We build automation for machine shops, and customers keep asking for one robot that can serve a whole row of machine tools. We want a robot linear track complete with its own six-axis arm, sold as one product.

1. Volume is about 40 a year. It is a mid-priced product: cost matters, but up-time and accuracy come first.
2. The track is 10 m long and gives the arm at least 8 m of travel.
3. The arm's mounting face stands 850 to 1,050 mm above the floor, to suit machine doors.
4. The installation takes a strip of floor no wider than 1,350 mm, not counting the arm's swing.
5. Payload is 30 kg, centred 100 mm in front of the tool flange. Reach is at least 1,800 mm from the arm's first axis to its wrist centre. The tool flange is ISO 9409-1-100-6-M8.
6. The arm travels at 1.2 m/s or more, accelerates at 1 m/s² or more, and returns to a stop within ±0.1 mm.
7. Concrete floors may be 20 mm out over the length. The hoist on site lifts 500 kg.
8. It works two shifts a day among chips and coolant mist, with no daily greasing by hand.
9. Our controller cabinet stands beside the middle of the track. It supplies seven 400 V servo axes with their encoders, and 24 V DC.
10. End-of-travel sensing is to PL d, and a runaway must be caught before the end.
11. Wearing parts of the track's drive are changed without lifting the arm off.
12. The maker is an ordinary machine builder with turning, welding, milling, sheet metal, grinding and painting. Foundries, forges, moulders, extruders, gear cutters, heat treaters, printing bureaus and component stockists are within reach.

# The design

**What 30 kg at two metres asks of everything below it**

The payload's centre lies 255 mm beyond the wrist centre (155 to the flange and 100 more). With a 1,000 mm lower arm and a forearm of 800 mm offset by 150, the wrist is √(800² + 150²) = 814 mm from the elbow. Reach is 200 + 1,000 + 814 = 2,014 mm.

About the shoulder the payload alone makes 30 × 9.81 × 2.07 = 609 N·m. The arm's own weight adds roughly 1,000, an estimate to be tested.

For the track I count 700 kg moving: 240 of carriage, 400 of arm, 30 of payload and some chain. The first axis's bearings take 3,920 N·m of tilt in work and 7,840 in a stop. On rails 680 mm apart the working tilt is a couple of 5.8 kN. With half the weight, one rail sees 9.2 kN in work and about 15 kN in a stop.

**Raise the rails, not the arm**

A low track with a pedestal on its carriage would also reach 850 mm. The bed and carriage stand about 240 mm high, so the pedestal would be 610 mm. In a 4.4 m/s² stop, 430 kg of arm and payload at that height adds 1.15 kN·m to the rail blocks, and the drive must move the pedestal too. I put the height into fixed frames instead. The carriage top is then at 947 mm.

**Ten metres in pieces that a 500 kg hoist can lift**

A 10 m weldment would weigh about three tonnes. Five 2 m modules bring each frame to about 330 kg and each bed section to about 270.

The frames are 120 × 120 × 5 mm tube in S235, sawn and welded with laser-cut feet and seats. M16 bolts join them through sleeves that keep the legs from being crushed. Levelling screws raise a foot by up to 30 mm.

Each bed module has two 120 × 100 × 8 mm beams on three cross plates 850 mm apart. With all 9.2 kN at mid-span, a simply supported beam sags about 0.13 mm. Rail and rack seats are milled after welding and stress relief, because welding would pull finished seats out of line. Modules meet on 16 mm dowels. Jack screws align the rail seats, and 2 to 8 mm of shims then fill the gap. The rail joints lie about 1 m away from the nearest bed joint.

**Moving 700 kg to a tenth of a millimetre**

- A 50 mm ball screw, 8 m between simple supports, whirls at about 95 rpm. At 50 mm lead, 1.2 m/s needs 1,440.
- A belt with 8 m free may stretch only 0.1 mm. If friction changes by 100 N, that takes 38 mm² of straight steel cord.
- A rack has the same stiffness everywhere, so I choose a ground helical rack of module 3.

The 28-tooth pinion advances 280 mm a turn. Through 10:1, 3,000 rpm gives 1.4 m/s. The 2 kW motor gives 6.4 × 10 × 0.95 / 0.0446 = 1,360 N, rated as 1,350, against 700 N for 1 m/s². The reducer's 5 arcmin are 0.065 mm at the rack, so precise stops are approached from one side.

The carriage is a 35 mm plate of S355 on six size 30 blocks. The drive hangs under it on two posts. Slots and push screws set the mesh.

**Ends of travel**

A slow-down switch acts 250 mm before each end. The drive stops from full speed in 225 mm, which takes 700 × 4.4 = 3.1 kN of its 4 kN peak. An overtravel switch acts 10 mm past the end, and hydraulic buffers act 20 mm past the end. The switches are inductive with two outputs, so nothing touches them.

The buffers must catch a runaway even if switch and brake both fail. At 4,500 rpm, the track motor's top speed, the carriage arrives at 2.1 m/s with 700 × 2.1² / 2 = 1,540 J. The drive's 4 kN add 300 J over a stroke of 75 mm, which makes 1,840. A pair of solid polyurethane buffers, 50 × 60 mm, takes only about 600 J at half its length. The hydraulic pair is rated for 2,600 J. Set for this runaway, it takes the 1,840 at 12.3 kN each on average and 15 at most, and it costs 170 mm of travel at each end.

Those 15 kN act 130 mm above the lower edge of the end plate and put 15 × 130 / 83 = 23.5 kN on the upper two screws at each beam. The buffer stands inboard of them, so the inner one may take 1.5 times that, 35 kN. A countersunk M12 of class 8.8 yields at 43. The 20 mm plate bends at about 110 N/mm².

**Torque, joint by joint**

All motors have brakes and absolute encoders.

- **J1** carries no weight on a level floor. At full reach it turns about 340 kg·m² (estimate), so its 2,850 N·m peak gives 8 rad/s². Its reducer is hollow, for the cables.
- **J2** needs about 1,600 N·m at rest. A 5 kW motor gives 16 × 140 × 0.8 = 1,790.
- **J3** needs 314 for the payload and about 170 for the arm. It has 610.
- **J4** needs about 85 with the wrist bent. It has 140.
- **J5** needs 75 for the payload and about 6 for the hand. It has 82.
- **J6** has 33, enough by itself for 30 kg at 112 mm off its axis, though J5 could not hold that.

J1 to J3 use cycloidal reducers, whose main bearings carry the arm. The wrist uses strain wave units, which are light and have little lash.

**Two wrist motors behind the elbow**

At the wrist, the J4 and J5 motors (2.9 kg each) would load J3 with 5.8 × 9.81 × 0.8 = 46 N·m. Behind the elbow they help to balance the forearm. The price is a nest of shafts: a 36 mm tube for J4, a 24 mm one for J5 inside it, and a fixed 12 mm tube for the J6 cable inside that. The J5 motor must also turn whenever J4 does. Both shafts are located at the front and float 2 mm at the rear, because the aluminium forearm grows more than steel.

**Castings, gears and covers at forty a year**

Die-casting tools would never pay at this number. Sand patterns do, and they allow hollow arms with cored walls. The base and turret are grey iron, since their weight sits low. The lower arm, forearm, wrist and hand are A356. They need draft, and machining stock on every seat.

Spur gears are hobbed and case-hardened. Only their seats are ground, so I allow 0.12 mm of backlash. The belt cover, hand cap and lead guard are printed in PA12, with no tool.

**Cables, grease and chips**

Feeding the chain near mid-track needs 8.59 / 2 + 0.55 = 4.8 m of it; from one end it would be 9.1 m. I fit 5.2 m. Its upper run glides on the lower one, and on five rollers to the left of its fixed end.

The arm's harness rises through J1 and makes loops at J2 and J3. The J2 loop is 780 mm, for a need of 680.

A pump feeds six blocks and a felt gear on the pinion. Guards close the sides of the bed, but their lips end above the rails' outer edges. Rails and rack are open from above: the rails rely on block seals and cover tape, the rack on its grease alone.

**Assembly, and getting the drive out**

Frames are levelled and anchored first, then come the bed, rails, rack, carriage, guards and chain tray. The arm is built aside, hoisted whole by three eyes, set on two pins and bolted down.

To change the reducer or pinion, the right end plate comes off and the carriage is pushed 470 mm on, its last two blocks running onto mounting rails. The drive then hangs clear of the bed. By then the buffers are off with the end plate and the brake has lost the rack, so nothing keeps 700 kg from rolling off the end. The mounting rails must therefore be bolted to the bed, end in stops and lock the carriage while the drive is out; their strength has to be worked out.

**Check against the brief**

- Volume: met; no process needs tooling beyond patterns and jigs. Cost: not costed; parts and hours have to be priced. Up-time: not shown; the life of blocks, rack and reducers at two shifts a day has to be worked out.
- Length and travel: met, 10 m of bed (10,040 mm over the end plates) and 8,590 mm.
- Mounting height: met, 947 mm, and under 1,000 with the feet raised.
- Floor strip: met, 1,200 mm over the feet.
- Payload: not shown yet. At rest J5 stands at 81 of 82 N·m and J2 at about 1,600 of 1,790, both with estimated weights and no acceleration. The parts have to be weighed and the torques worked out over a work cycle; if those exceed the ratings, J5 needs a larger reducer or J2 a larger motor. J5 is the arm's tightest point; 20 kg is the limit at 200 mm.
- Reach: met, 2,014 mm. Flange: met, six M8 on a 100 mm circle, with a 125 mm pilot and a 63 mm recess.
- Speed: met, 1.4 m/s. Acceleration: met, 1,350 / 700 = 1.9 m/s² before friction.
- Repeatability: to be tested.
- Floor: met, 30 mm of lift. Hoist: met by estimate, the arm being heaviest at about 400 kg.
- Greasing: met by the pump, whose litre holds about 140 cm³ for each of seven outlets, many days' worth; its refill interval is to be tested. Chips and mist: not met yet, with the open rails and rack as the weak spot. The rack needs a cover, or a wiper on each side of the pinion, and neither is in the model yet; the track then has to be tested among chips and mist.
- Supply: met, seven 400 V motors, with the connector 4.5 m from the left end.
- PL d: the switches are rated for it; the level of the whole circuit has to be calculated to ISO 13849-1, then tested.
- Runaway: met for the carriage by calculation, with 1,840 J for buffers that take 2,600; the switches and the brake are to be tested. Not met yet for the arm. The buffers' 30 kN slow 700 kg at up to 43 m/s². Stretched straight up, the arm and its payload have about 230 kg·m above J1's bearings (estimate), which makes 9,900 N·m where the bearings take 7,840 in a stop. What they survive once, or how low the arm must be held while the track runs, has to be worked out.
- Drive change with the arm in place: not met until there is a pair of mounting rails that hold the carriage safely; they are a service tool and not part of the track.

Two more trade-offs remain. At full reach the controller must hold J2 to 8 rad/s² to spare the J1 bearings. The arm's hard stops are renewed after a crash at speed.

The mounting rails have yet to be designed, and the model that follows doesn't have them. We will not release the track to you until they are done, J1's bearings are shown to hold the arm in a runaway, and the other open points above are settled.

design.py (build123d, millimetres) builds the pieces and their assembly, and ends with product, the parts list, where each made piece names the folder of its shop programs. Its other words: bodies: what moves as one, the first standing still; joins: how the copies of a body hold; joints: a tree, each at 0 in the pose drawn; stops: copies that meet at the end of a range; couples: gears, screws, belts and cables; cables: drawn only; order: each copy with the way it comes from, and how far; show: about six seconds of the product at work; stands: false if it is held, hung or bolted down; mounted: what a wall, door or bench holds; slings: cloth or cord fast to two bodies; carries: the load of its use; yearly: how many are made in a year; spec: the ratings, loads, sizes and flows of such a product; drives: what moves each axis; tools: tool points with their payload. Part 1 of 5:

FILE: design.py
"""Raised seventh-axis robot track, 10 m, with a six-axis arm of 30 kg payload on its carriage."""

import functools
import math
from bisect import bisect
from itertools import accumulate
from typing import NamedTuple

from build123d import *


PX, NX, PY, NY, PZ, NZ = (1, 0, 0), (-1, 0, 0), (0, 1, 0), (0, -1, 0), (0, 0, 1), (0, 0, -1)
PITCH = {3: 0.5, 4: 0.7, 5: 0.8, 6: 1, 8: 1.25, 10: 1.5, 12: 1.75, 16: 2, 20: 2.5, 45: 1.5}
TAP_DRILL = {3: 2.5, 4: 3.3, 5: 4.2, 6: 5, 8: 6.8, 10: 8.5, 12: 10.2, 16: 14, 20: 17.5, 45: 43.5}
POINT, JIG_POINT = 140, 118  # angle of a drill's point, on the mill and on the drill press
LEAD_IN = 0.5  # chamfer at the mouth of a bored seat
EDGE_BREAK, ROUGH_BREAK = 0.3, 1  # on edges that a hand meets: laser-cut ones, and flame-cut or cast ones
DIAMOND_PLAY, DIAMOND_LAND = 0.03, 0.2  # the head of a diamond pin: under size on the diameter, and the width of its two lands in diameters
DIAMOND_PRESS = 0.02  # its p6 shank is this much over the size of its reamed hole
PRESS, SHRINK, BEARING_FIT, PILOT_PLAY = 0.03, 0.02, 0.01, 0.06  # on the diameter: a gear's seat, pressed or shrunk on, a bearing's seat (k5), the spigot of a motor or reducer
GLUE_GAP = 0.1  # on the diameter
BEARING_6009, BEARING_6204, BEARING_6804, BEARING_6907 = (45, 75, 16), (20, 47, 14), (20, 32, 7), (35, 55, 10)
SEAT_6009, SEAT_6204 = (outside - BEARING_FIT for _, outside, _ in (BEARING_6009, BEARING_6204))  # N7
SEAT_6804, SEAT_6907 = (outside + BEARING_FIT for _, outside, _ in (BEARING_6804, BEARING_6907))  # H7: these outer rings slide
END_FLOAT = 2  # the J4 and J5 shafts are located at the wrist, and their rear ends have this room along the axis
SEAT_6804_L, SEAT_6907_L = (width + END_FLOAT for _, _, width in (BEARING_6804, BEARING_6907))
KEYS = {5: (5, 3, 2.3), 6: (6, 3.5, 2.8), 8: (7, 4, 3.3), 10: (8, 5, 3.3)}  # DIN 6885, by width: height, depth in the shaft, depth in the hub


class Holes(NamedTuple):
    """Like holes, with their mouths at these points of a face that looks along out."""
    at: list
    out: tuple
    d: float
    depth: float
    kind: str = "drill"  # drill, tap or ream
    blind: bool = False
    counterbore: tuple = ()  # diameter, depth
    countersink: float = 0
    above: float = 0  # metal that may stand over the mouth
    jig: bool = False  # a blind hole from the drill press, which reams as deep as it drills


class Bore(NamedTuple):
    """Flat-bottomed steps (diameter, depth) about one axis; a step of depth 0 is a machined face."""
    at: tuple
    out: tuple
    steps: list
    above: float = 0


class Fold(NamedTuple):
    """Bent sheet: one face of its section in (y, z), with the metal on the left, drawn out along x."""
    line: list
    t: float
    radius: float
    width: float


class Motor(NamedTuple):
    frame: float
    length: float
    flange: float
    pilot: float
    circle: float
    screw: int
    shaft: float
    reach: float
    key: float
    plug: float  # how far behind the flange the hybrid cable enters


class Reducer(NamedTuple):
    """The spigots' diameters and the half sections (r, z) of a bought gear unit, with the holes of its case and its output."""
    pilots: tuple
    case: list
    output: list
    input: list
    case_holes: list
    output_holes: list
    key: tuple = ()  # the motor whose key the input takes, and the keyway's ends


def grid(xs, ys, zs):
    return [(x, y, z) for x in xs for y in ys for z in zs]


def both(v, about=0):
    return (about - v, about + v)


def plane(at, out):
    """A work plane that looks along out; its x is the piece's x, or y on an end face."""
    normal = Vector(out).normalized()
    across = Vector(PY if abs(normal.X) > 0.9 else PX)
    return Plane(at, across - normal * across.dot(normal), normal)


def ring(at, out, circle, count=0, start=0, angles=()):
    angles = [math.radians(a) for a in angles or [start + 360 * k / count for k in range(count)]]
    return [tuple(plane(at, out).from_local_coords((circle / 2 * math.cos(a), circle / 2 * math.sin(a), 0))) for a in angles]


def rectangle(x0, y0, x1, y1, r=0):
    return [(x0, y0, r), (x1, y0, r), (x1, y1, r), (x0, y1, r)]


def bush(bore, outside, z0, z1, edge=0):
    """Half section of a ring, with a chamfer on its outer edges."""
    r = outside / 2
    rim = [(r - edge, z0), (r, z0 + edge), (r, z1 - edge), (r - edge, z1)] if edge else [(r, z0), (r, z1)]
    return [(bore / 2, z0), *rim, (bore / 2, z1)]


def paired(off):
    """Angles of eight screws that stand in pairs beside the four flats of a motor."""
    return [a + b for a in (0, 90, 180, 270) for b in both(off)]


# ---- Risers: five welded tables of square tube ----
MODULE, MODULES = 2000, 5
LENGTH = MODULE * MODULES
MODULE_X = [MODULE * (k + 0.5) for k in range(MODULES)]
RISER_W, RISER_TOP = 950, 710
TUBE, TUBE_WALL, TUBE_R = 120, 5, 10
STATIONS = (-850, 0, 850)  # feet, seats and sleepers, from the middle of a module
SOLE_T, FOOT_T, FOOT_W, FOOT_L = 5, 20, 200, 250
RISER_BOTTOM = SOLE_T + FOOT_T
LEG_L = RISER_TOP - RISER_BOTTOM - 2 * TUBE
LEG_X, LEG_Y = (MODULE - TUBE) / 2, (RISER_W - TUBE) / 2
CROSS_L = RISER_W - 2 * TUBE
VENT = Holes([(0, TUBE / 2, 0)], PY, 6, TUBE_WALL)
LEG_BOLT_X = (-150, 0, 150)
SLEEVE_D, SLEEVE_WALL = 24, 3  # keeps the frame bolts from crushing the legs
LEG_HOLES = [Holes(grid(LEG_BOLT_X, [s * TUBE / 2], [0]), (0, s, 0), SLEEVE_D + 0.2, TUBE_WALL) for s in (1, -1)]
FOOT_OUTLINE = rectangle(-FOOT_W / 2, -FOOT_L / 2, FOOT_W / 2, FOOT_L / 2, 10)
ANCHOR_X, JACK_X, FOOT_BOLT_Y = both(77), both(26), -95
ANCHOR_HOLES = Holes(grid(ANCHOR_X, [FOOT_BOLT_Y], [FOOT_T]), PZ, 18, FOOT_T)
JACK_HOLES = Holes(grid(JACK_X, [FOOT_BOLT_Y], [FOOT_T]), PZ, 20, FOOT_T, "tap")  # levelling screws, clear of the gussets for a spanner
SOLE_HOLES = Holes(grid(ANCHOR_X, [FOOT_BOLT_Y], [SOLE_T]), PZ, 18, SOLE_T)
JACK_L = 60  # lifts a foot by up to 30
GUSSET_T, GUSSET_X = 10, both(50)
GUSSET_OUTLINE = [(0, 0), (70, 0), (70, 6), (6, 55), (0, 55)]
SEAT_T, SEAT_W, SEAT_L = 20, 140, 100
SEAT_OUTLINE = rectangle(-SEAT_W / 2, -SEAT_L / 2, SEAT_W / 2, SEAT_L / 2, 5)
SEAT_BOLT_X, SEAT_BOLT_Y = both(22), 440
SEAT_HOLES = Holes(grid(SEAT_BOLT_X, [LEG_Y - SEAT_BOLT_Y], [SEAT_T]), PZ, 12, SEAT_T, "tap")
SHIM_T, SHIM_W, SHIM_SLOT = 5, 100, 14  # a pack of leaves, made up on site to between 2 and 8 and drawn as one
SHIM_SLOT_END = LEG_Y - SEAT_BOLT_Y - SHIM_SLOT / 2
SHIM_OUTLINE = [(-SHIM_W / 2, SEAT_L / 2), (-SHIM_W / 2, -SEAT_L / 2), (SHIM_W / 2, -SEAT_L / 2), (SHIM_W / 2, SEAT_L / 2),
                *(corner for x in (SEAT_BOLT_X[1], 0, SEAT_BOLT_X[0]) for left, right in [both(SHIM_SLOT / 2, x)]
                  for corner in ((right, SEAT_L / 2), (right, SHIM_SLOT_END, SHIM_SLOT / 2), (left, SHIM_SLOT_END, SHIM_SLOT / 2), (left, SEAT_L / 2)))]

# ---- Bed: five welded modules, each two beams on three sleepers ----
SLEEPER_T, SLEEPER_Z = 15, RISER_TOP + SEAT_T + SHIM_T
SLEEPER_OUTLINE = rectangle(-SEAT_W / 2, -RISER_W / 2, SEAT_W / 2, RISER_W / 2, 5)
SLEEPER_HOLES = Holes(grid(SEAT_BOLT_X, both(SEAT_BOLT_Y), [SLEEPER_T]), PZ, 14, SLEEPER_T)
BED_JACK_HOLES, BED_JACK_L = Holes(grid([0], both(SEAT_BOLT_Y), [SLEEPER_T]), PZ, 12, SLEEPER_T, "tap"), 30  # bring the rail seats into line before the shims go in
BED_W, BED_Z = 800, SLEEPER_Z + SLEEPER_T
BEAM_W, BEAM_H, BEAM_WALL, BEAM_R = 120, 100, 8, 16
RAIL_Y, BEAM_Z, BEAM_INSIDE = (BED_W - BEAM_W) / 2, BED_Z + BEAM_H / 2, BED_W / 2 - BEAM_W
CAP_T = 12
BEAM_L = MODULE - 2 * CAP_T
CAP_OUTLINE = rectangle(-BEAM_W / 2, -BEAM_H / 2, BEAM_W / 2, BEAM_H / 2, BEAM_R)
CAP_BOLT_Y, CAP_BOLT_Z = both(35), both(22)
CAP_HOLES = Holes(grid(CAP_BOLT_Y, CAP_BOLT_Z, [CAP_T]), PZ, 12, CAP_T, "tap")
SPLICE_STOCK, EAR_W, EAR_H, EAR_BOLT = 15, 64, 38, (15, -76)  # where two modules meet, the caps are faced to length after welding, and screwed together by an ear
SPLICE_OUTLINE = [CAP_OUTLINE[0], (-EAR_W / 2, -BEAM_H / 2, 3), (-EAR_W / 2, -BEAM_H / 2 - EAR_H, 5), (EAR_W / 2, -BEAM_H / 2 - EAR_H, 5), (EAR_W / 2, -BEAM_H / 2, 3), *CAP_OUTLINE[1:]]
SPLICE_HOLES = [Holes([(0, 0, CAP_T)], PZ, 16, CAP_T, "ream"), Holes([(*EAR_BOLT, CAP_T)], PZ, 11, CAP_T), Holes([(-EAR_BOLT[0], EAR_BOLT[1], CAP_T)], PZ, 10, CAP_T, "tap")]
GUARD_SCREW_X, GUARD_SCREW_Z = range(-900, 901, 200), 822
BRACKET_X, BRACKET_BOLT_X, BRACKET_BOLT_Z = both(500), both(25), 775
BEAM_GUARD_HOLES = Holes(grid(GUARD_SCREW_X, [BEAM_W / 2], [GUARD_SCREW_Z - BEAM_Z]), PY, 6, BEAM_WALL, "tap")
BEAM_BRACKET_HOLES = Holes(grid([x + d for x in BRACKET_X for d in BRACKET_BOLT_X], [BEAM_W / 2], [BRACKET_BOLT_Z - BEAM_Z]), PY, 8, BEAM_WALL, "tap")
BEAM_EARTH_HOLE = Holes([(-400, BEAM_W / 2, BRACKET_BOLT_Z - BEAM_Z)], PY, 8, BEAM_WALL, "tap")
RAIL_W, RAIL_H, RAIL_PITCH = 28, 26, 80  # profile rail, size 30
RAIL_LENGTHS = (3040, 3920, 3040)  # the rail joints lie away from those of the bed
PAD_W, PAD_T, PAD_STOCK, SHOULDER_H = 80, 20, 25, 4
PAD_HOLES = Holes(grid([RAIL_PITCH * (k + 0.5) - MODULE / 2 for k in range(MODULE // RAIL_PITCH)], [0], [PAD_T]), PZ, 8, PAD_T, "tap")
RAIL_Z = BED_Z + BEAM_H + PAD_T
RAIL_SINK, TAPE_W, TAPE_T = 12, 18, 0.5
RACK_L, RACK_H, RACK_LINE, RACK_PITCH, RACK_HOLE_Y, RACK_PIN_X = 1000, 29, 26, 125, 9, 35  # helical rack, module 3
RACK_MODULE, RACK_TOOTH, PINION_TEETH, PINION_W = 3, 10, 28, 31
PINION_R = PINION_TEETH * RACK_TOOTH / (2 * math.pi)
HELIX = math.acos(math.pi * RACK_MODULE / RACK_TOOTH)
RACK_SEAT_W, RACK_BACK = 50, 30
RACK_Z, RACK_Y = BED_Z + PAD_T, RACK_BACK - BEAM_INSIDE
RACK_X = [RACK_L * (k + 0.5) for k in range(LENGTH // RACK_L)]  # the last rack is half as long
RACK_SEAT_HOLES = [Holes(grid([RACK_PITCH * (k + 0.5) - MODULE / 2 for k in range(MODULE // RACK_PITCH)], [RACK_BACK + RACK_HOLE_Y], [PAD_T]), PZ, 8, PAD_T, "tap"),
                   Holes(grid([*both(RACK_L / 2 - RACK_PIN_X), RACK_L / 2 + RACK_PIN_X], [RACK_BACK + RACK_HOLE_Y], [PAD_T]), PZ, 8, PAD_T, "ream")]  # a rack that bridges two modules is pinned to the first only
DECK_T, DECK_TOP, GUTTER_Y = 5, 70, -95  # the pinion runs in a gutter along the near beam
DECK = Fold([(RACK_SEAT_W - BEAM_INSIDE, 0), (GUTTER_Y, 0), (GUTTER_Y, DECK_TOP - DECK_T), (BEAM_INSIDE, DECK_TOP - DECK_T)], DECK_T, 6, MODULE)
RIB_T, RIB_H = 10, DECK_TOP - DECK_T
RIB_OUTLINE = [(GUTTER_Y, 0), (BEAM_INSIDE, 0), (BEAM_INSIDE, RIB_H), (GUTTER_Y + 10, RIB_H), (GUTTER_Y, RIB_H - 10)]
GUARD_BOTTOM, GUARD_TOP, GUARD_T = 808, 935, 2
GUARD = Fold([(GUARD_T, GUARD_BOTTOM), (GUARD_T, GUARD_TOP), (-28, GUARD_TOP)], GUARD_T, 2, MODULE - 1)
GUARD_HOLES = Holes(grid(GUARD_SCREW_X, [GUARD_T], [GUARD_SCREW_Z]), PY, 7, GUARD_T)
LIP_W, LIP_T = 48, 3
END_T, END_TOP = 20, 925
END_OUTLINE = rectangle(-BED_W / 2, BED_Z, BED_W / 2, END_TOP, 3)
BUFFER_D, BUFFER_L, BUFFER_STUD, BUFFER_Y, BUFFER_Z = 45, 230, 15, 270, 880  # hydraulic, with a stroke of 75: a pair takes 2,600 J, and the motor's top speed with the drive still pushing brings 1,840
FLAG_Y, FLAG_Z, FLAG_BOLT_X, FLAG_BOLT_Z = 200, 835, both(14), 865
END_BOLT_HOLES = Holes(grid([y + d for y in both(RAIL_Y) for d in CAP_BOLT_Y], [BEAM_Z + z for z in CAP_BOLT_Z], [0]), NZ, 13.5, END_T, countersink=27)
END_TAPS = [Holes(grid(both(BUFFER_Y), [BUFFER_Z], [0]), NZ, BUFFER_D, END_T, "tap"), Holes(grid([d - FLAG_Y for d in FLAG_BOLT_X], [FLAG_BOLT_Z], [0]), NZ, 6, END_T, "tap")]
FLAG = Fold([(0, 45), (0, 0), (510, 0)], 5, 8, 50)
FLAG_HOLES = Holes(grid(FLAG_BOLT_X, [FLAG.t], [FLAG_BOLT_Z - FLAG_Z]), PY, 6.6, FLAG.t)

# ---- Carriage: sizes along x count from the plate's middle ----
STROKE, OVERTRAVEL = 8590, 20  # the buffers give 75 more, which keeps the plate well clear of the end plates
CARRIAGE_X, CARRIAGE_L, CARRIAGE_W, CARRIAGE_T = 9295, 960, 780, 35
CARRIAGE_STOCK = 40
REBATE_Y, REBATE_Z = 348, 18  # the plate's edges run under the guards
BLOCK_W, BLOCK_L, BLOCK_H, BLOCK_CLEAR, BLOCK_X = 90, 97, 42, 6, (-400, 0, 400)  # flanged ball block, size 30
BLOCK_BOLT_X, BLOCK_BOLT_Y, BLOCK_GRIP = both(26), both(36), 7
CARRIAGE_Z = RAIL_Z + BLOCK_H
CARRIAGE_TOP = CARRIAGE_Z + CARRIAGE_T
CARRIAGE_OUTLINE = rectangle(-CARRIAGE_L / 2, -CARRIAGE_W / 2, CARRIAGE_L / 2, CARRIAGE_W / 2, 12)
CARRIAGE_FACE = rectangle(-CARRIAGE_L / 2, -REBATE_Y, CARRIAGE_L / 2, REBATE_Y)  # the top, between the rebates
BLOCK_HOLES = [Holes(grid([x + d for x in BLOCK_X for d in BLOCK_BOLT_X], both(RAIL_Y + dy), [top]), PZ, 11, top, counterbore=(18, top - BLOCK_GRIP))
               for dy, top in zip(BLOCK_BOLT_Y, (CARRIAGE_T, REBATE_Z))]
# To change gearbox or pinion, the right end plate comes off and the carriage is pushed 470 on, its last two blocks onto mounting rails: the drive then hangs clear of the bed.
DRIVE_X, DRIVE_Y = 365, RACK_Y + RACK_LINE + PINION_R
DRIVE_OPENING = [(DRIVE_X + x, y, r) for x, y, r in ((-70, -250, 12), (70, -250, 12), (70, -109, 12),
        (35, -109, 5), (35, -60, 12), (-35, -60, 12), (-35, -109, 5), (-70, -109, 12))]
POST_X, POST_T, POST_W, POST_BOLT_Y, MESH_TRAVEL = both(87), 30, 110, both(35), 6
SLOT_AT = grid([DRIVE_X + x for x in POST_X], [DRIVE_Y + y for y in POST_BOLT_Y], [CARRIAGE_T])
SLOT_W, SLOT_HEAD_W, SLOT_SINK = 11, 22, 14
PINION_Z = RACK_Z + RACK_H / 2
DRIVE_Z, DRIVE_PLATE_T, GEARBOX_L, GEARBOX_RATIO = 825, 15, 105, 10  # the reducer's flange
POST_H = CARRIAGE_Z - DRIVE_Z
POST_HOLES = [Holes(grid([0], POST_BOLT_Y, [z]), out, 10, 22, "tap", True) for z, out in ((POST_H, PZ), (0, NZ))]
DRIVE_PLATE_OUTLINE = rectangle(POST_X[0] - POST_T / 2, -66, POST_X[1] + POST_T / 2, 66, 8)
DRIVE_PILOT = Bore((0, 0, DRIVE_PLATE_T), PZ, [(110, DRIVE_PLATE_T)])
GEARBOX_SHAFT, GEARBOX_KEY, PINION_HUB = 32, 10, 26.5
GEARBOX_END = PINION_Z - PINION_W / 2 + 1 - DRIVE_Z
END_WASHER = [(5.5, 0), (22, 0), (22.5, 0.5), (22.5, 7.5), (22, 8), (11.3, 8), (5.5, 2.2)]
FELT_TEETH, FELT_W, FELT_ANGLE = 18, 25, 180 - 180 / PINION_TEETH
FELT_R = PINION_R * FELT_TEETH / PINION_TEETH
FELT_AT = ring((0, 0, 0), PZ, 2 * (PINION_R + FELT_R), angles=[FELT_ANGLE])[0]
SERVICE_HOLE = Holes([(425, round(DRIVE_Y + FELT_AT[1]), 0)], NZ, 70, DECK_T)  # the felt gear is changed through the deck
GEARBOX_HOLES = Holes(ring((0, 0, 0), NZ, 130, 4, 45), NZ, 9, DRIVE_PLATE_T)
DRIVE_POST_HOLES = Holes(grid(POST_X, POST_BOLT_Y, [0]), NZ, 11, DRIVE_PLATE_T, counterbore=(18, 6))
FELT_HOLE = Holes([FELT_AT], NZ, 8, DRIVE_PLATE_T, "tap")
PUSH_BLOCK, PUSH_Y, PUSH_Z = (50, 20, 30), -95, 14
PUSH_X = [DRIVE_X + POST_X[0], DRIVE_X + POST_X[1]]
PUSH_BOLT_HOLES = Holes(grid(both(16), [0], [0]), NZ, 6.6, PUSH_BLOCK[2])
PUSH_SCREW_HOLE = Holes([(0, PUSH_BLOCK[1] / 2, PUSH_Z)], PY, 10, PUSH_BLOCK[1], "tap")
STOP_BLOCK = (60, 36, 52)
STOP_X = LENGTH - BUFFER_L - OVERTRAVEL - STOP_BLOCK[0] / 2 - CARRIAGE_X
STOP_HOLES = Holes(grid(both(15), [0], [0]), NZ, 11, STOP_BLOCK[2], counterbore=(18, 11))
SENSOR, SENSOR_PLUG, SENSOR_BOLTS = 40, 20, [(-13, -13), (13, 13)]  # inductive switch, 40 mm cube
# On each flag an overtravel switch trips 10 past the stroke, and a slow-down switch 250 before its end; from 1.4 m/s the drive stops the carriage in 225
SWITCH_AT = [(-430, -FLAG_Y), (-170, -FLAG_Y), (170, FLAG_Y), (430, FLAG_Y)]
SWITCH_Z = FLAG_Z + FLAG.t + 4 + SENSOR / 2 - CARRIAGE_Z
SWITCH_BRACKET = Fold([(0, SWITCH_Z - SENSOR / 2), (0, 0), (-40, 0)], 4, 4, 64)
SWITCH_BOLT_X, SWITCH_BOLT_Y, SWITCH_SLOT_L = both(14), -26, 22
SWITCH_SLOTS = [rectangle(x - SWITCH_SLOT_L / 2, SWITCH_BOLT_Y - 3.3, x + SWITCH_SLOT_L / 2, SWITCH_BOLT_Y + 3.3, 3.3) for x in SWITCH_BOLT_X]
SWITCH_HOLES = [Holes([(x, 0, SWITCH_Z + z) for x, z in SENSOR_BOLTS], PY, 5.5, SWITCH_BRACKET.t), Holes([(0, 0, SWITCH_Z)], PY, 16, SWITCH_BRACKET.t)]
SWITCH_BACK = SENSOR / 2 + SWITCH_BRACKET.t
PUMP_AT, PUMP_W, PUMP_H, PUMP_BOLTS = (412, 70), 120, 175, both(48)
DISTRIBUTOR_AT, DISTRIBUTOR, DISTRIBUTOR_BOLTS = (200, 60), (110, 40, 30), both(46)
HOLDER_X, HOLDER_Y, HOLDER_Z, HOLDER_BOLT_Y = (-190, 90), 90, 36, both(23)  # cable holders under the plate
HOSE_HOLE, CABLE_HOLE = ((415, -18), 24), ((-315, 262), 50)
ARM_X, ARM_YAW = -165, -75
ARM_BOLTS, ARM_DOWELS = grid((-175, 205), both(180), [0]), [(220, -100, 0), (220, 100, 0)]
ON_CARRIAGE = Pos(ARM_X, 0, CARRIAGE_T) * Rot(0, 0, ARM_YAW)

# ---- Energy chain, tray, tow arm and support rollers along the far side ----
CHAIN_Y, CHAIN_W, CHAIN_H, CHAIN_R, CHAIN_PITCH, CHAIN_SIDE, CHAIN_END = 488, 125, 50, 175, 67, 8, 60
CHAIN_FIXED, CHAIN_LOOP, CHAIN_MOVING = 4900, 9370, 9170
CHAIN_BOLT_X, CHAIN_BOLT_Y, CHAIN_END_T = 25, both(30), 4
CHAIN_CABLES = {"J1 and J2": (-38, 18), "J3 to J6": (-14, 18), "track": (8, 12), "signals": (24, 7), "earth": (37, 5)}  # place across the chain, diameter
TRAY_X, TRAY_L, TRAYS, TRAY_W, TRAY_H, TRAY_T, TRAY_Z = 4200, 1910, 3, 140, 90, 2, 803
CHAIN_Z = TRAY_Z + TRAY_T
TRAY = Fold([(-TRAY_W / 2, TRAY_H), (-TRAY_W / 2, 0), (TRAY_W / 2, 0), (TRAY_W / 2, TRAY_H)], TRAY_T, 2, TRAY_L)
TRAY_MIDDLES = [TRAY_X + TRAY_L * (k + 0.5) for k in range(TRAYS)]
TRAY_BRACKET_X = [m + x for m in MODULE_X for x in BRACKET_X if m + x > TRAY_X]
TRAY_HOLES = Holes(grid([(x - TRAY_X) % TRAY_L - TRAY_L / 2 for x in (*TRAY_BRACKET_X, CHAIN_FIXED + CHAIN_BOLT_X)], CHAIN_BOLT_Y, [TRAY_T]), PZ, 6.6, TRAY_T)
TRAY_BRACKET = Fold([(150, TRAY_Z), (0, TRAY_Z), (0, 760)], 6, 6, 80)
TRAY_BRACKET_HOLES = [Holes(grid(BRACKET_BOLT_X, [TRAY_BRACKET.t], [BRACKET_BOLT_Z]), PY, 9, TRAY_BRACKET.t),
                      Holes(grid([0], [CHAIN_Y - BED_W / 2 + y for y in CHAIN_BOLT_Y], [TRAY_Z]), PZ, 6, TRAY_BRACKET.t, "tap")]
FEED_PANEL = Fold([(-25, 0), (35, 0), (35, 76)], 4, 4, 128)
FEED_Z, FEED_BOLTS = 47, grid(both(52), [FEED_PANEL.line[1][0]], both(16, 47))
FEED_HOLES = [Holes(grid(CHAIN_BOLT_Y, [0], [FEED_PANEL.t]), PZ, 6.6, FEED_PANEL.t), Holes(FEED_BOLTS, PY, 4, FEED_PANEL.t, "tap")]
FEED_WINDOW = rectangle(-41, FEED_Z - 17.5, 41, FEED_Z + 17.5, 3)  # cut-out for a heavy-duty connector of size 16B
TOW_X, TOW_Y, TOW_H, TOW_T = 9125, 345, CHAIN_Z + 2 * CHAIN_R - CARRIAGE_TOP, 6
TOW_ARM = Fold([(TOW_Y - 48, 0), (TOW_Y, 0), (TOW_Y, TOW_H - TOW_T), (545, TOW_H - TOW_T)], TOW_T, 6, 180)
TOW_BOLT_X, TOW_BOLT_Y = (-70, -20, 30), 310
BOX_L, BOX_W, BOX_D, BOX_T, BOX_Z = 170, 110, 70, 1.5, 132  # junction box
BOX_BOLTS = grid(both(42), both(56), [BOX_T])
TOW_HOLES = [Holes(grid(TOW_BOLT_X, [TOW_BOLT_Y], [TOW_T]), PZ, 9, TOW_T),
             Holes(grid([CHAIN_MOVING + CHAIN_BOLT_X - TOW_X], [CHAIN_Y + y for y in CHAIN_BOLT_Y], [TOW_H]), PZ, 6, TOW_T, "tap"),
             Holes([(y, TOW_Y, BOX_Z + x) for x, y, _ in BOX_BOLTS], PY, 5, TOW_T, "tap")]
BOX = Fold([(20 - BOX_L / 2, BOX_D), (-BOX_L / 2, BOX_D), (-BOX_L / 2, 0), (BOX_L / 2, 0), (BOX_L / 2, BOX_D), (BOX_L / 2 - 20, BOX_D)], BOX_T, 1.5, BOX_W)
BOX_LID = Fold([(BOX_W / 2 + 3.5, 2), (BOX_W / 2 + 3.5, BOX_D + BOX_T), (-BOX_W / 2 - 3.5, BOX_D + BOX_T), (-BOX_W / 2 - 3.5, 2)], BOX_T, 1.5, BOX_L)
LID_BOLTS = grid(both(20), both(73), [BOX_D])
IO_BOARD, BOARD_T, STANDOFF_H = (70, 100), 1.6, 10
IO_BOARD_BOLTS = grid(both(IO_BOARD[0] / 2 - 5), both(IO_BOARD[1] / 2 - 5), [0])
TERMINALS = {"chain cable": (0, 38), "pump": (-24, 24), "slow-down, left": (-25.5, -33), "overtravel, left": (-8.5, -33), "overtravel, right": (8.5, -33), "slow-down, right": (25.5, -33)}
BOX_SEAL, BOX_SEAL_X = (3, BOX_L, BOX_D - 2), both(BOX_W / 2 + 0.5)  # foam inside the lid, which the box's edges squeeze by a third
BOX_MOUNT_HOLES = Holes(BOX_BOLTS, PZ, 5.5, BOX_T)
BOX_NUT_HOLES = Holes(LID_BOLTS, PZ, 5.4, BOX_T)
BOX_STANDOFF_HOLES = Holes(IO_BOARD_BOLTS, NZ, 4.2, BOX_T)
BOX_GLAND_HOLES = Holes(grid((-30, 0, 30), [-BOX_L / 2], (24, 48)), NY, 12.2, BOX_T)
LID_HOLES = Holes([(y, x, BOX_D + BOX_T) for x, y, _ in LID_BOLTS], PZ, 4.5, BOX_T)
# The chain has no camber: over a long span its upper run comes down on its lower run and, left of the fixed end, on five rollers at most 1,130 apart.
SUPPORT_X, TRAY_ROLLER_X = (1060, 2190, 3050, 3910), 4700
IDLER_D, IDLER_L, IDLER_AXLE, IDLER_Z = 50, TRAY_W - 2 * TRAY_T, 12, 870
IDLER_TAPS = [Holes([(0, 0, s * IDLER_L / 2)], (0, 0, s), 8, 18, "tap", True) for s in (1, -1)]
TRAY_ROLLER_HOLES = [Holes([(TRAY_ROLLER_X - TRAY_MIDDLES[0], s * TRAY_W / 2, IDLER_Z - TRAY_Z)], (0, s, 0), 9, TRAY_T) for s in (1, -1)]
SUPPORT_T, SUPPORT_W, SUPPORT_Z, SUPPORT_BOLT_X, FLARE_L, FLARE = 3, 50, (800, 920), both(13), 24, math.radians(30)
CHEEK_Y = IDLER_L / 2 + SUPPORT_T
CHEEK = [(CHEEK_Y, SUPPORT_Z[0]), (CHEEK_Y, SUPPORT_Z[1]), (CHEEK_Y + FLARE_L * math.sin(FLARE), SUPPORT_Z[1] + FLARE_L * math.cos(FLARE))]
SUPPORT = Fold([*((-y, z) for y, z in CHEEK[::-1]), *CHEEK], SUPPORT_T, 3, SUPPORT_W)
SUPPORT_HOLES = [Holes(grid(SUPPORT_BOLT_X, [-IDLER_L / 2], [GUARD_SCREW_Z]), PY, 6.6, SUPPORT_T),
                 Holes(grid(SUPPORT_BOLT_X, [CHEEK_Y], [GUARD_SCREW_Z]), PY, 12, SUPPORT_T),  # for the key
                 *(Holes([(0, s * CHEEK_Y, IDLER_Z)], (0, s, 0), 9, SUPPORT_T) for s in (1, -1))]
BAR_X, BAR_Y, BAR_H = (850, 4150), BED_W / 2 + GUARD_T, 25
BAR_T = CHAIN_Y - CHEEK_Y - BAR_Y
BAR_SCREW_X = [m + x for m in MODULE_X for x in GUARD_SCREW_X if BAR_X[0] < m + x < BAR_X[1] and all(abs(m + x - s) > SUPPORT_W * 0.7 for s in SUPPORT_X)]
BAR_HOLES = [Holes(grid(BAR_SCREW_X, [BAR_T], [0]), PY, 6.6, BAR_T), Holes(grid([x + d for x in SUPPORT_X for d in SUPPORT_BOLT_X], [BAR_T], [0]), PY, 6, BAR_T, "tap")]


def on_plate(points, z):
    return [(x, y, z) for x, y in points]


CARRIAGE_TOP_HOLES = [
    *BLOCK_HOLES,
    Holes([tuple((ON_CARRIAGE * Pos(p)).position) for p in ARM_BOLTS], PZ, 20, CARRIAGE_T, "tap"),
    Holes([tuple((ON_CARRIAGE * Pos(p)).position) for p in ARM_DOWELS], PZ, 16, 22, "ream", True),
    Holes(grid([TOW_X - CARRIAGE_X + x for x in TOW_BOLT_X], [TOW_BOLT_Y], [CARRIAGE_T]), PZ, 8, 16, "tap", True),
    Holes(on_plate([(PUMP_AT[0] + x, PUMP_AT[1] + y) for x in PUMP_BOLTS for y in PUMP_BOLTS], CARRIAGE_T), PZ, 6, 12, "tap", True)]
LIFTING_HOLES = Holes(grid((-445, 220), both(130), [CARRIAGE_T]), PZ, 8, CARRIAGE_T, "tap")  # for lifting eyes; they also hold the plate on the mill
CARRIAGE_UNDER_HOLES = [
    Holes(grid([x + p[0] for x in both(STOP_X) for p in STOP_HOLES.at], both(BUFFER_Y), [0]), NZ, 10, 21, "tap", True),
    Holes(on_plate([(x + p[0], PUSH_Y) for x in PUSH_X for p in PUSH_BOLT_HOLES.at] + [(DISTRIBUTOR_AT[0] + x, DISTRIBUTOR_AT[1]) for x in DISTRIBUTOR_BOLTS]
                   + [(x, HOLDER_Y + y) for x in HOLDER_X for y in HOLDER_BOLT_Y]
                   + [(x + d, y - math.copysign(1, y) * (SWITCH_BACK + SWITCH_BOLT_Y)) for x, y in SWITCH_AT for d in SWITCH_BOLT_X], 0), NZ, 6, 12, "tap", True)]

# ---- Servo motors, each with brake and absolute encoder; standard flanges ----
TRACK_MOTOR = Motor(130, 165, 12, 110, 145, 8, 22, 50, 6, 142)
J1_MOTOR = Motor(130, 255, 12, 110, 145, 8, 24, 55, 8, 220)
J2_MOTOR = Motor(155, 172, 14, 130, 165, 10, 32, 58, 10, 148)
J3_MOTOR = Motor(100, 195, 10, 95, 115, 8, 19, 45, 6, 168)
WRIST_MOTOR = Motor(80, 135, 8, 70, 90, 6, 19, 35, 6, 116)
J6_MOTOR = Motor(60, 119, 7, 50, 70, 5, 14, 30, 5, 94)  # its flying lead leaves the narrow rear cap
PILOT_L = 3


def motor_taps(motor, at, out, depth, blind=True):
    return Holes(ring(at, out, motor.circle, 4, 45), out, motor.screw, depth, "tap", blind)


def gauge_hole(at, out):
    """One of a pair across a joint of the arm: with a pin in each, and the two in line, the joint is at its zero and its encoder is set.."""
    return Holes([at], out, 5, 6, "ream", True, above=3, jig=True)


# ---- The arm: x forward, y along the shoulder axis, z up ----
J2_X, J2_Z, LINK_L, ELBOW_OFFSET, FOREARM_L, FLANGE_X = 200, 430, 1000, 150, 800, 155
FOREARM_PITCH = 12
PAYLOAD = 30  # kg, with its centre up to 100 from the flange's face; 20 kg at 200
J1_RANGE, J2_RANGE, J3_RANGE = (-170, 170), (-85, 145), (-165 - FOREARM_PITCH, 75 - FOREARM_PITCH)
J4_RANGE, J5_RANGE, J6_RANGE = (-180, 180), (-125, 125), (-360, 360)
STOCK, DRAFT = 3, 2  # of the castings; the fillets of 3 that the pattern maker puts into their inside corners are left off
GEAR_MODULE, BACKLASH = 2, 0.12  # all spur gears; their teeth are hardened as hobbed, with no grinding
# Hard stops of J1 to J3: polyurethane on steel or iron, sized for the drives' peak torques; after a crash at speed they are renewed
STOP_PIN, STOP_SLEEVE, STOP_SPARE = (20, 70), (40, 35), 2  # diameters and lengths; degrees past the ranges of J2 and J3
STOP_PIN_PLAY, STOP_SLEEVE_BORE = 0.02, 19.5  # h6 in H7, set in retaining compound, and drawn warm by its thread; the sleeve is stretched on

# Base
BASE_FLANGE, BASE_TOP, J1_SEAT, BASE_ROOF = 28, 170, 140, 112
BASE_OUTLINE = [(-232, -200, 30), (-130, -272, 30), (150, -272, 30), (266, -205, 30), (266, 205, 30), (150, 272, 30), (-130, 272, 30), (-232, 200, 30)]
BASE_DRUM = [(0, 0), (212, 0), (212, BASE_FLANGE - 2), (200, 50, 40), (184, BASE_TOP, 10), (140, BASE_TOP, 5), (135, J1_SEAT + STOCK), (0, J1_SEAT + STOCK)]
BASE_ROOM = [(0, -60), (178, -60), (182, -STOCK), (182, 30), (172, BASE_ROOF, 20), (30, BASE_ROOF), (30, J1_SEAT + STOCK), (27, J1_SEAT + 40), (0, J1_SEAT + 40)]
SIDE_BOX, SIDE_BOX_TOP, SIDE_WALL = rectangle(-70, -262, 120, 262, 16), 108, 20
PLUG_BOX, PLUG_WAY, PLUG_WAY_Z = rectangle(-230, -85, -150, 85, 12), 55, (40, 135)
LEAN = math.tan(math.radians(DRAFT))
EYE_X, EYE_Z = 50, 55
EYE_HOLES = [Holes([(EYE_X, s * (SIDE_BOX[2][1] - (EYE_Z + STOCK) * LEAN), EYE_Z)], (0, s, LEAN), 16, SIDE_WALL + 2, "tap") for s in (1, -1)]
PLUG_Z = 88
PLUG_FACE = Plane((PLUG_BOX[0][0] + (PLUG_Z + STOCK) * LEAN, 0, PLUG_Z), NY, (-1, 0, LEAN))
PLUG_PLATE_T, PLUG_PLATE_OUTLINE, PLUG_PLATE_BOLTS = 4, rectangle(-73, -58, 73, 62, 8), grid(both(65), both(40), [0])
PLUG_PLATE_TAPS = Holes([tuple(PLUG_FACE.from_local_coords(p)) for p in PLUG_PLATE_BOLTS], tuple(PLUG_FACE.z_dir), 5, 12, "tap", True)
SOCKET_X, SOCKET_Y, SOCKET_BOLTS = both(28), -14, [(-16, -16), (16, 16)]
BACKUP_BOARD, BACKUP_Y = (98, 28), 27
CELL_HOLDER_X = -37
CELL_HOLDER_PEGS = Holes([(CELL_HOLDER_X + 2.75, 6, BOARD_T), (CELL_HOLDER_X + 49.25, -6, BOARD_T)], PZ, 2.6, BOARD_T)
BACKUP_BOLTS = grid(both(BACKUP_BOARD[0] / 2 - 4), [0], [0])
PLUG_PLATE_HOLES = [Holes([(x, y, PLUG_PLATE_T) for x, y, _ in PLUG_PLATE_BOLTS], PZ, 5.5, PLUG_PLATE_T), Holes(grid(SOCKET_X, [SOCKET_Y], [PLUG_PLATE_T]), PZ, 30, PLUG_PLATE_T),
                    Holes([(s + x, SOCKET_Y + y, PLUG_PLATE_T) for s in SOCKET_X for x, y in SOCKET_BOLTS], PZ, 4, PLUG_PLATE_T, "tap"),
                    Holes([(x, BACKUP_Y, PLUG_PLATE_T) for x, _, _ in BACKUP_BOLTS], PZ, 4.2, PLUG_PLATE_T)]
J1_SEAL = (56, 72, 8)
BASE_FOOT = Bore((0, 0, 0), NZ, [(720, 0)], STOCK)
BASE_SEAT = Bore((0, 0, J1_SEAT), PZ, [(200, 0), (90, 5), (J1_SEAL[1], 5 + J1_SEAL[2]), (66, J1_SEAT - BASE_ROOF)], STOCK)
BASE_BOLT_HOLES = Holes([(x, y, BASE_FLANGE) for x, y, _ in ARM_BOLTS], PZ, 22, BASE_FLANGE, counterbore=(36, 2))
BASE_DOWEL_HOLES = Holes(ARM_DOWELS, NZ, 16, 16, "ream", True)
BASE_DOWEL, BASE_DOWEL_SUNK = (16, 36), 21  # a round dowel places the base, and a diamond pin clocks it
J1_CARRIER_CIRCLE, J1_CASE_CIRCLE = 142, 233
BASE_CARRIER_HOLES = Holes(ring((0, 0, BASE_ROOF), NZ, J1_CARRIER_CIRCLE, 9), NZ, 13.5, J1_SEAT - BASE_ROOF, counterbore=(20, 2))
BASE_EARTH_HOLES = Holes([(-195, -130, 0), (-195, 130, 0), (235, 0, 0)], NZ, 8, BASE_FLANGE, "tap")  # one for the earth wire, all three for pushing the base off its dowels
J1_STOP_R = 205  # the nose meets the sleeve at 171 degrees, with 14 kN
J1_STOP_HOLE = Holes([(-J1_STOP_R, 0, BASE_TOP)], PZ, STOP_PIN[0], BASE_TOP - PLUG_WAY_Z[1] + 1, "ream")
J1_PORT_ANGLE, J1_PORT_R, J1_PORT_Z = 100, 75, 126  # fresh grease goes in here, up through the reducer, and out at the turret's plug
J1_PORT_WAY = ring((0, 0, 0), PZ, 2, angles=[J1_PORT_ANGLE])[0]
J1_PORT = Holes(ring((0, 0, J1_PORT_Z), PZ, 378, angles=[J1_PORT_ANGLE]), J1_PORT_WAY, 12, 16, "tap", True, above=2)
J1_PORT_BORE = J1_PORT._replace(d=TAP_DRILL[12], depth=116, kind="drill", jig=True)
J1_PORT_RISER = Holes(ring((0, 0, J1_SEAT), PZ, 2 * J1_PORT_R, angles=[J1_PORT_ANGLE]), PZ, 6, J1_SEAT - J1_PORT_Z, blind=True)
BASE_GAUGE = Holes(ring((0, 0, BASE_TOP), PZ, 330, angles=[135]), PZ, 8, 12, "ream", True)  # at the zero of J1 a pin drops through the turret into it

J1_FLANGE_Z, J1_GEAR_Z, J1_GEAR_W, J1_MOTOR_Z, TURRET_BOTTOM, TURRET_ROOF = 185, 222, 24, 345, 175, 268
J1_WHEEL_TEETH, J1_PINION_TEETH, J1_UNIT_RATIO = 96, 29, 36.75
J1_MOTOR_X = -GEAR_MODULE * (J1_WHEEL_TEETH + J1_PINION_TEETH) / 2
J1_WEB = 17
J1_WHEEL_HOLES = Holes(ring((0, 0, J1_WEB), PZ, 88, 6), PZ, 6.6, J1_WEB)
J1_UNIT = Reducer(  # hollow cycloidal unit, size 120C
    (199, 90),
    [(86, 145), (99.5, 145), (99.5, 160), (125, 160), (125, J1_FLANGE_Z), (99.5, J1_FLANGE_Z), (99.5, 211), (98.5, 212),
     (35.55, 212), (35.55, 206.1), (85.05, 206.1), (85.05, 152.9), (82, 152.9), (82, 148), (86, 148)],
    [(35.55, J1_SEAT - 4), (44.5, J1_SEAT - 4), (45, J1_SEAT - 3.5), (45, J1_SEAT), (81.5, J1_SEAT), (81.5, 153), (85, 153),
     (85, 206), (35.55, 206), (35.55, 190.1), (40, 190.1), (40, 179.9), (35.55, 179.9)],
    [(29, 150), (35.5, 150), (35.5, 180), (39.5, 180), (39.5, 190), (35.5, 190), (35.5, 213), (52, 213),
     (52, J1_GEAR_Z), (35, J1_GEAR_Z), (35, J1_GEAR_Z + 10), (29, J1_GEAR_Z + 10)],
    [Holes(ring((0, 0, 160), NZ, J1_CASE_CIRCLE, 14, 180 / 14), NZ, 11, 25)],
    [Holes([(x, y, J1_SEAT) for x, y, _ in BASE_CARRIER_HOLES.at], NZ, 12, 24, "tap", True), J1_PORT_RISER._replace(out=NZ, depth=66, blind=False)])
J1_INPUT_TAPS = Holes([(x, y, J1_GEAR_Z) for x, y, _ in J1_WHEEL_HOLES.at], PZ, 6, 9, "tap")
J1_WHEEL = [(35.5, 0), (97, 0), (98, 1), (98, J1_GEAR_W - 1), (97, J1_GEAR_W), (80, J1_GEAR_W), (76, J1_WEB), (35.5, J1_WEB), (35, J1_WEB - 0.5), (35, 0.5)]
J1_PINION_Z, J1_PINION_L, J1_PINION_W, J1_BEARING_Z = J1_GEAR_Z - 2, 118, 28, 262  # a bearing just over the teeth takes their load off the motor's shaft
J1_JOURNAL = (BEARING_6009[0] + BEARING_FIT, J1_BEARING_Z - J1_PINION_Z, J1_BEARING_Z - J1_PINION_Z + BEARING_6009[2])  # diameter, from, to
J1_PINION = [(15, 0), (30, 0), (31, 1), (31, J1_PINION_W - 1), (30, J1_PINION_W), (26, J1_PINION_W), (26, J1_JOURNAL[1]),
             *((J1_JOURNAL[0] / 2, z) for z in J1_JOURNAL[1:]), (22, J1_JOURNAL[2] + 1), (22, J1_PINION_L - 1),
             (21, J1_PINION_L), (12.5, J1_PINION_L), (12, J1_PINION_L - 0.5), (12, 70), (15, 70)]
J1_PINION_SCREW = Holes([(-22, 0, 95)], NX, 8, 11.5, "tap")
CABLE_TUBE = bush(50, 56, 118, TURRET_ROOF + 14, 1)
TURRET_DRUM = [(0, TURRET_BOTTOM - 2), (176, TURRET_BOTTOM - 2), (181, TURRET_BOTTOM + 3), (181, 212, 8), (150, 228, 20),
               (122, 260, 25), (40, TURRET_ROOF, 6), (38, TURRET_ROOF + 10), (0, TURRET_ROOF + 12)]
TURRET_ROOM = [(0, 110), (94, 110), (96, 210), (104, 216), (104, 250, 3), (92, 253), (0, 254)]
TOWER = [(0, 196), (52, 200), (56, 262, 40), (86, 322, 10), (86, J1_MOTOR_Z - ROUGH_BREAK), (84 - ROUGH_BREAK, J1_MOTOR_Z + 2), (0, J1_MOTOR_Z + 2)]
TOWER_ROOM = [(0, 214), (37, 216), (37, 250), (34, 254), (34, 284), (45, 290), (51, 320), (51, J1_MOTOR_Z + 60), (0, J1_MOTOR_Z + 60)]
NOSE, NOSE_W = [(165, 179), (215, 179, 6), (215, 208, 6), (165, 220)], 24
BARREL = [(0, 0), (173, 0), (168, 134, 8), (152, 134, 6), (146, 28, 10), (130, 28), (127, 35), (0, 35)]
SADDLE, SADDLE_W = [(40, 215), (140, 190), (300, 310), (200, 330), (36, 400)], 100
SADDLE_ROOM, SADDLE_ROOM_Y = [(58, 226, 6), (150, 222, 10), (190, 250, 6), (178, 262, 6), (120, 280, 30), (58, 340, 5)], (22, 78)
SCALLOP_R, SCALLOP_Y = 110, 205
J2_FACE_Y, J2_MOTOR_Y = 4, 32
TURRET_SEAT = Bore((0, 0, TURRET_BOTTOM), NZ, [(410, 0), (256, J1_FLANGE_Z - TURRET_BOTTOM), (199, 213 - TURRET_BOTTOM)], 8)
TURRET_CASE_TAPS = Holes([(x, y, J1_FLANGE_Z) for x, y, _ in J1_UNIT.case_holes[0].at], NZ, 10, 17, "tap", True)
TURRET_CLAMP_HOLES = Holes(ring((0, 0, TURRET_BOTTOM), NZ, 330, angles=(90, 270)), NZ, 6.8, 50)  # hold the casting on the mill
TURRET_FILLER = Holes([(0, -70, 265)], PZ, 8, 14, "tap", above=2)  # for the grease of J1
TUBE_SEAT = Bore((0, 0, 256), NZ, [(70, 0), (56.1, 26)], 4)
TOWER_SEAT = Bore((J1_MOTOR_X, 0, J1_MOTOR_Z), PZ, [(176, 0), (J1_MOTOR.pilot, 8)], 6)
TOWER_TAPS = motor_taps(J1_MOTOR, TOWER_SEAT.at, PZ, 15)
J1_BEARING_SEAT = Bore((J1_MOTOR_X, 0, J1_BEARING_Z + 20), PZ, [(84, 0), (SEAT_6009, 22)], 10)
TURRET_GAUGE = Holes([(x, y, TURRET_BOTTOM) for x, y, _ in BASE_GAUGE.at], NZ, BASE_GAUGE.d, 50, "ream")
TURRET_LIFTING_HOLE = Holes([(J2_X, 70, J2_Z + 170)], PZ, 16, 24, "tap", above=2)  # for a third eye, over the arm's centre of mass: it is hoisted by all three
LEDGE, LEDGE_W = rectangle(J2_X - 181, 495, J2_X - 90, 564, 6), 50  # carries the clamp of the harness
LEDGE_SEAT = Bore((J2_X - 146, 24, 560), PZ, [(66, 0)], 6)
LEDGE_TAPS = Holes(grid([LEDGE_SEAT.at[0] + d for d in HOLDER_BOLT_Y], [LEDGE_SEAT.at[1]], [LEDGE_SEAT.at[2]]), PZ, 6, 14, "tap", True)
ANVIL, ANVIL_L, ANVIL_RELIEF, ANVIL_RELIEF_Y = rectangle(-12, 206, 115, 267, 4), 160, rectangle(108, 208, 200, 280), -102  # carries both buffers of J2
J2_BUFFER, J2_BUFFER_Y = (50, 30), -130  # they act 175 and 195 from the axis, with up to 31 kN
J2_BUFFER_TAPS = [Holes([(25, J2_BUFFER_Y, ANVIL[2][1] + J2_BUFFER_Y * LEAN)], (0, -LEAN, 1), 10, 18, "tap", True),
                  Holes([(ANVIL[2][0] + J2_BUFFER_Y * LEAN, J2_BUFFER_Y, 236)], (1, -LEAN, 0), 10, 18, "tap", True)]
J2_FACE = Bore((J2_X, J2_FACE_Y, J2_Z), NY, [(350, 0), (J2_MOTOR.pilot, J2_MOTOR_Y - J2_FACE_Y + STOCK)], J2_FACE_Y)
BARREL_RIM, BARREL_RIM_ANGLES = 2 * BARREL[1][0], (-45, 125)  # the rim of this face is chamfered where it lies open, from the saddle round to the ledge
J2_MOTOR_SEAT = Bore((J2_X, J2_MOTOR_Y, J2_Z), PY, [(264, 0)], STOCK)
J2_MOTOR_TAPS = motor_taps(J2_MOTOR, J2_MOTOR_SEAT.at, PY, 18)
J2_CARRIER_CIRCLE, J2_CASE_CIRCLE, J2_CASE_Y = 222, 300, -44

J2_CARRIER_HOLES = Holes(ring(J2_MOTOR_SEAT.at, PY, J2_CARRIER_CIRCLE, 12), PY, 17.5, J2_MOTOR_Y - J2_FACE_Y)
J2_PORT_RING = (190, 2, 105)  # circle, count, first angle
J2_PORTS = Holes(ring(J2_MOTOR_SEAT.at, PY, *J2_PORT_RING), PY, 8, J2_MOTOR_Y - J2_FACE_Y, "tap")  # grease in below and out above
BARREL_GAUGE = gauge_hole((J2_X + 172, 20, J2_Z), PX)
J2_UNIT = Reducer(  # cycloidal unit, size 320E, along y
    (284, 130),
    [(15.05, -120), (141, -120), (142, -119), (142, J2_CASE_Y), (162.5, J2_CASE_Y), (162.5, -14), (136, -14), (136, 0), (126.5, 0),
     (126.5, -19.9), (130.05, -19.9), (130.05, -110.1), (120, -110.1), (120, -114), (15.05, -114)],
    [(15.05, -113.9), (119.5, -113.9), (119.5, -110), (130, -110), (130, -20), (126, -20), (126, J2_FACE_Y), (65, J2_FACE_Y), (65, J2_FACE_Y + 5),
     (64, J2_FACE_Y + 6), (26.05, J2_FACE_Y + 6), (26.05, -49.9), (30, -49.9), (30, -60.1), (15.05, -60.1)],
    [(0, -120), (15, -120), (15, -60), (29.5, -60), (29.5, -50), (26, -50), (26, J2_MOTOR_Y - 6), (16.5, J2_MOTOR_Y - 6),
     (16, J2_MOTOR_Y - 7), (16, J2_MOTOR_Y - 60), (0, J2_MOTOR_Y - 60)],
    [Holes(ring((0, 0, -14), PZ, J2_CASE_CIRCLE, 16, 11.25), PZ, 13.5, 30)],
    [Holes(ring((0, 0, J2_FACE_Y), PZ, J2_CARRIER_CIRCLE, 12), PZ, 16, 30, "tap", True), Holes(ring((0, 0, J2_FACE_Y), PZ, *J2_PORT_RING), PZ, 6, 60, blind=True)],
    (J2_MOTOR, J2_MOTOR_Y - 60, J2_MOTOR_Y))
J2_RATIO = 141

# Lower arm: x from the shoulder axis to the elbow axis; rows are x, y0, y1, z0, z1, fullness
LINK_WALL = 10
LINK_ROWS = [(-160, -150, -85, -45, 45, 2.5), (-135, -188, -85, -92, 92, 2.6), (-90, -224, -85, -135, 135, 2.8), (-30, -252, -85, -160, 160, 3), (40, -268, -85, -162, 162, 3),
             (120, -282, -88, -146, 146, 3.2), (200, -292, -112, -126, 126, 3.4), (290, -300, -134, -112, 112, 3.6),
             (420, -305, -146, -101, 101, 3.6), (560, -304, -153, -94, 94, 3.6),
             (710, -295, -156, -91, 91, 3.6), (830, -282, -156, -96, 96, 3.6), (920, -258, -155, -106, 106, 3.6),
             (1000, -236, -155, -110, 110, 3.4), (1060, -222, -155, -92, 92, 3), (1102, -206, -158, -46, 46, 2.5)]
LINK_ROOM_ROWS = slice(2, 15)
J2_SHROUD_Y, J3_CASE_Y, J3_FACE_Y, J3_MOTOR_Y = -6, -148, -100, -45
SHOULDER_HUB = [(0, -170), (140, -160, 30), (175, -120, 40), (175, J2_SHROUD_Y + 2), (0, J2_SHROUD_Y + 2)]
SHOULDER_ROOM = [(0, -140), (138, -138, 20), (162, -112, 20), (162, -90, 6), (138, -84), (138, J2_CASE_Y + STOCK), (159, J2_CASE_Y + 5), (159, 70), (0, 70)]
ELBOW_HUB = [(0, -205), (100, -200, 15), (121, -185, 20), (121, J3_CASE_Y + 2), (0, J3_CASE_Y + 2)]
ELBOW_BOSS = bush(0, 236, -178, J3_CASE_Y, 6)
ELBOW_ROOM = [(0, -196), (91, -190), (91, -80), (0, -80)]
SHOULDER_SEAT = Bore((0, J2_SHROUD_Y, 0), PY, [(356, 0), (327, J2_SHROUD_Y - J2_CASE_Y), (284, 118)], 8)
SHOULDER_TAPS = Holes(ring((0, J2_CASE_Y, 0), PY, J2_CASE_CIRCLE, 16, 11.25), PY, 12, 28, "tap", True)
J3_CASE_CIRCLE, J3_CARRIER_CIRCLE, J3_DOWEL_ANGLES, J3_PORT_ANGLES = 206, 124, (45,), (90, 270)
ELBOW_SEAT = Bore((LINK_L, J3_CASE_Y, 0), PY, [(250, 0), (190, 38)], 7)
ELBOW_TAPS = Holes(ring(ELBOW_SEAT.at, PY, J3_CASE_CIRCLE, 12, 15), PY, 8, 18, "tap", True)
LINK_INLET = Holes([(300, -215, 100)], PZ, 32, 16, above=16)  # the harness enters from behind
LINK_OUTLET = Holes([(955, -248, 0)], (1, -1, 0), 32, 34, above=40)
OUTLET_BOSS = bush(0, 46, -24, 10, 2)  # inside
LINK_BLANKS = Holes([(385, -304.5, 0), (500, -305, 0)], NY, 8, 12, "tap", above=1)  # screws stand in these threads until the user fits a hose guide
LINK_GAUGES = [gauge_hole((0, -25, -175), NZ), gauge_hole((LINK_L, -162, 121), PZ)]
PAD_D, PAD_FOOT = 58, 105  # the pads that meet the buffers of J2, and how far from the link's middle they start inside it
J3_STOP_R, DOG_D, DOG_END = 140, 44, -140  # a dog on the forearm meets two sleeved pins on the lower arm, with 13 kN
DOG_ANGLE = 90 + FOREARM_PITCH + sum(J3_RANGE) / 2
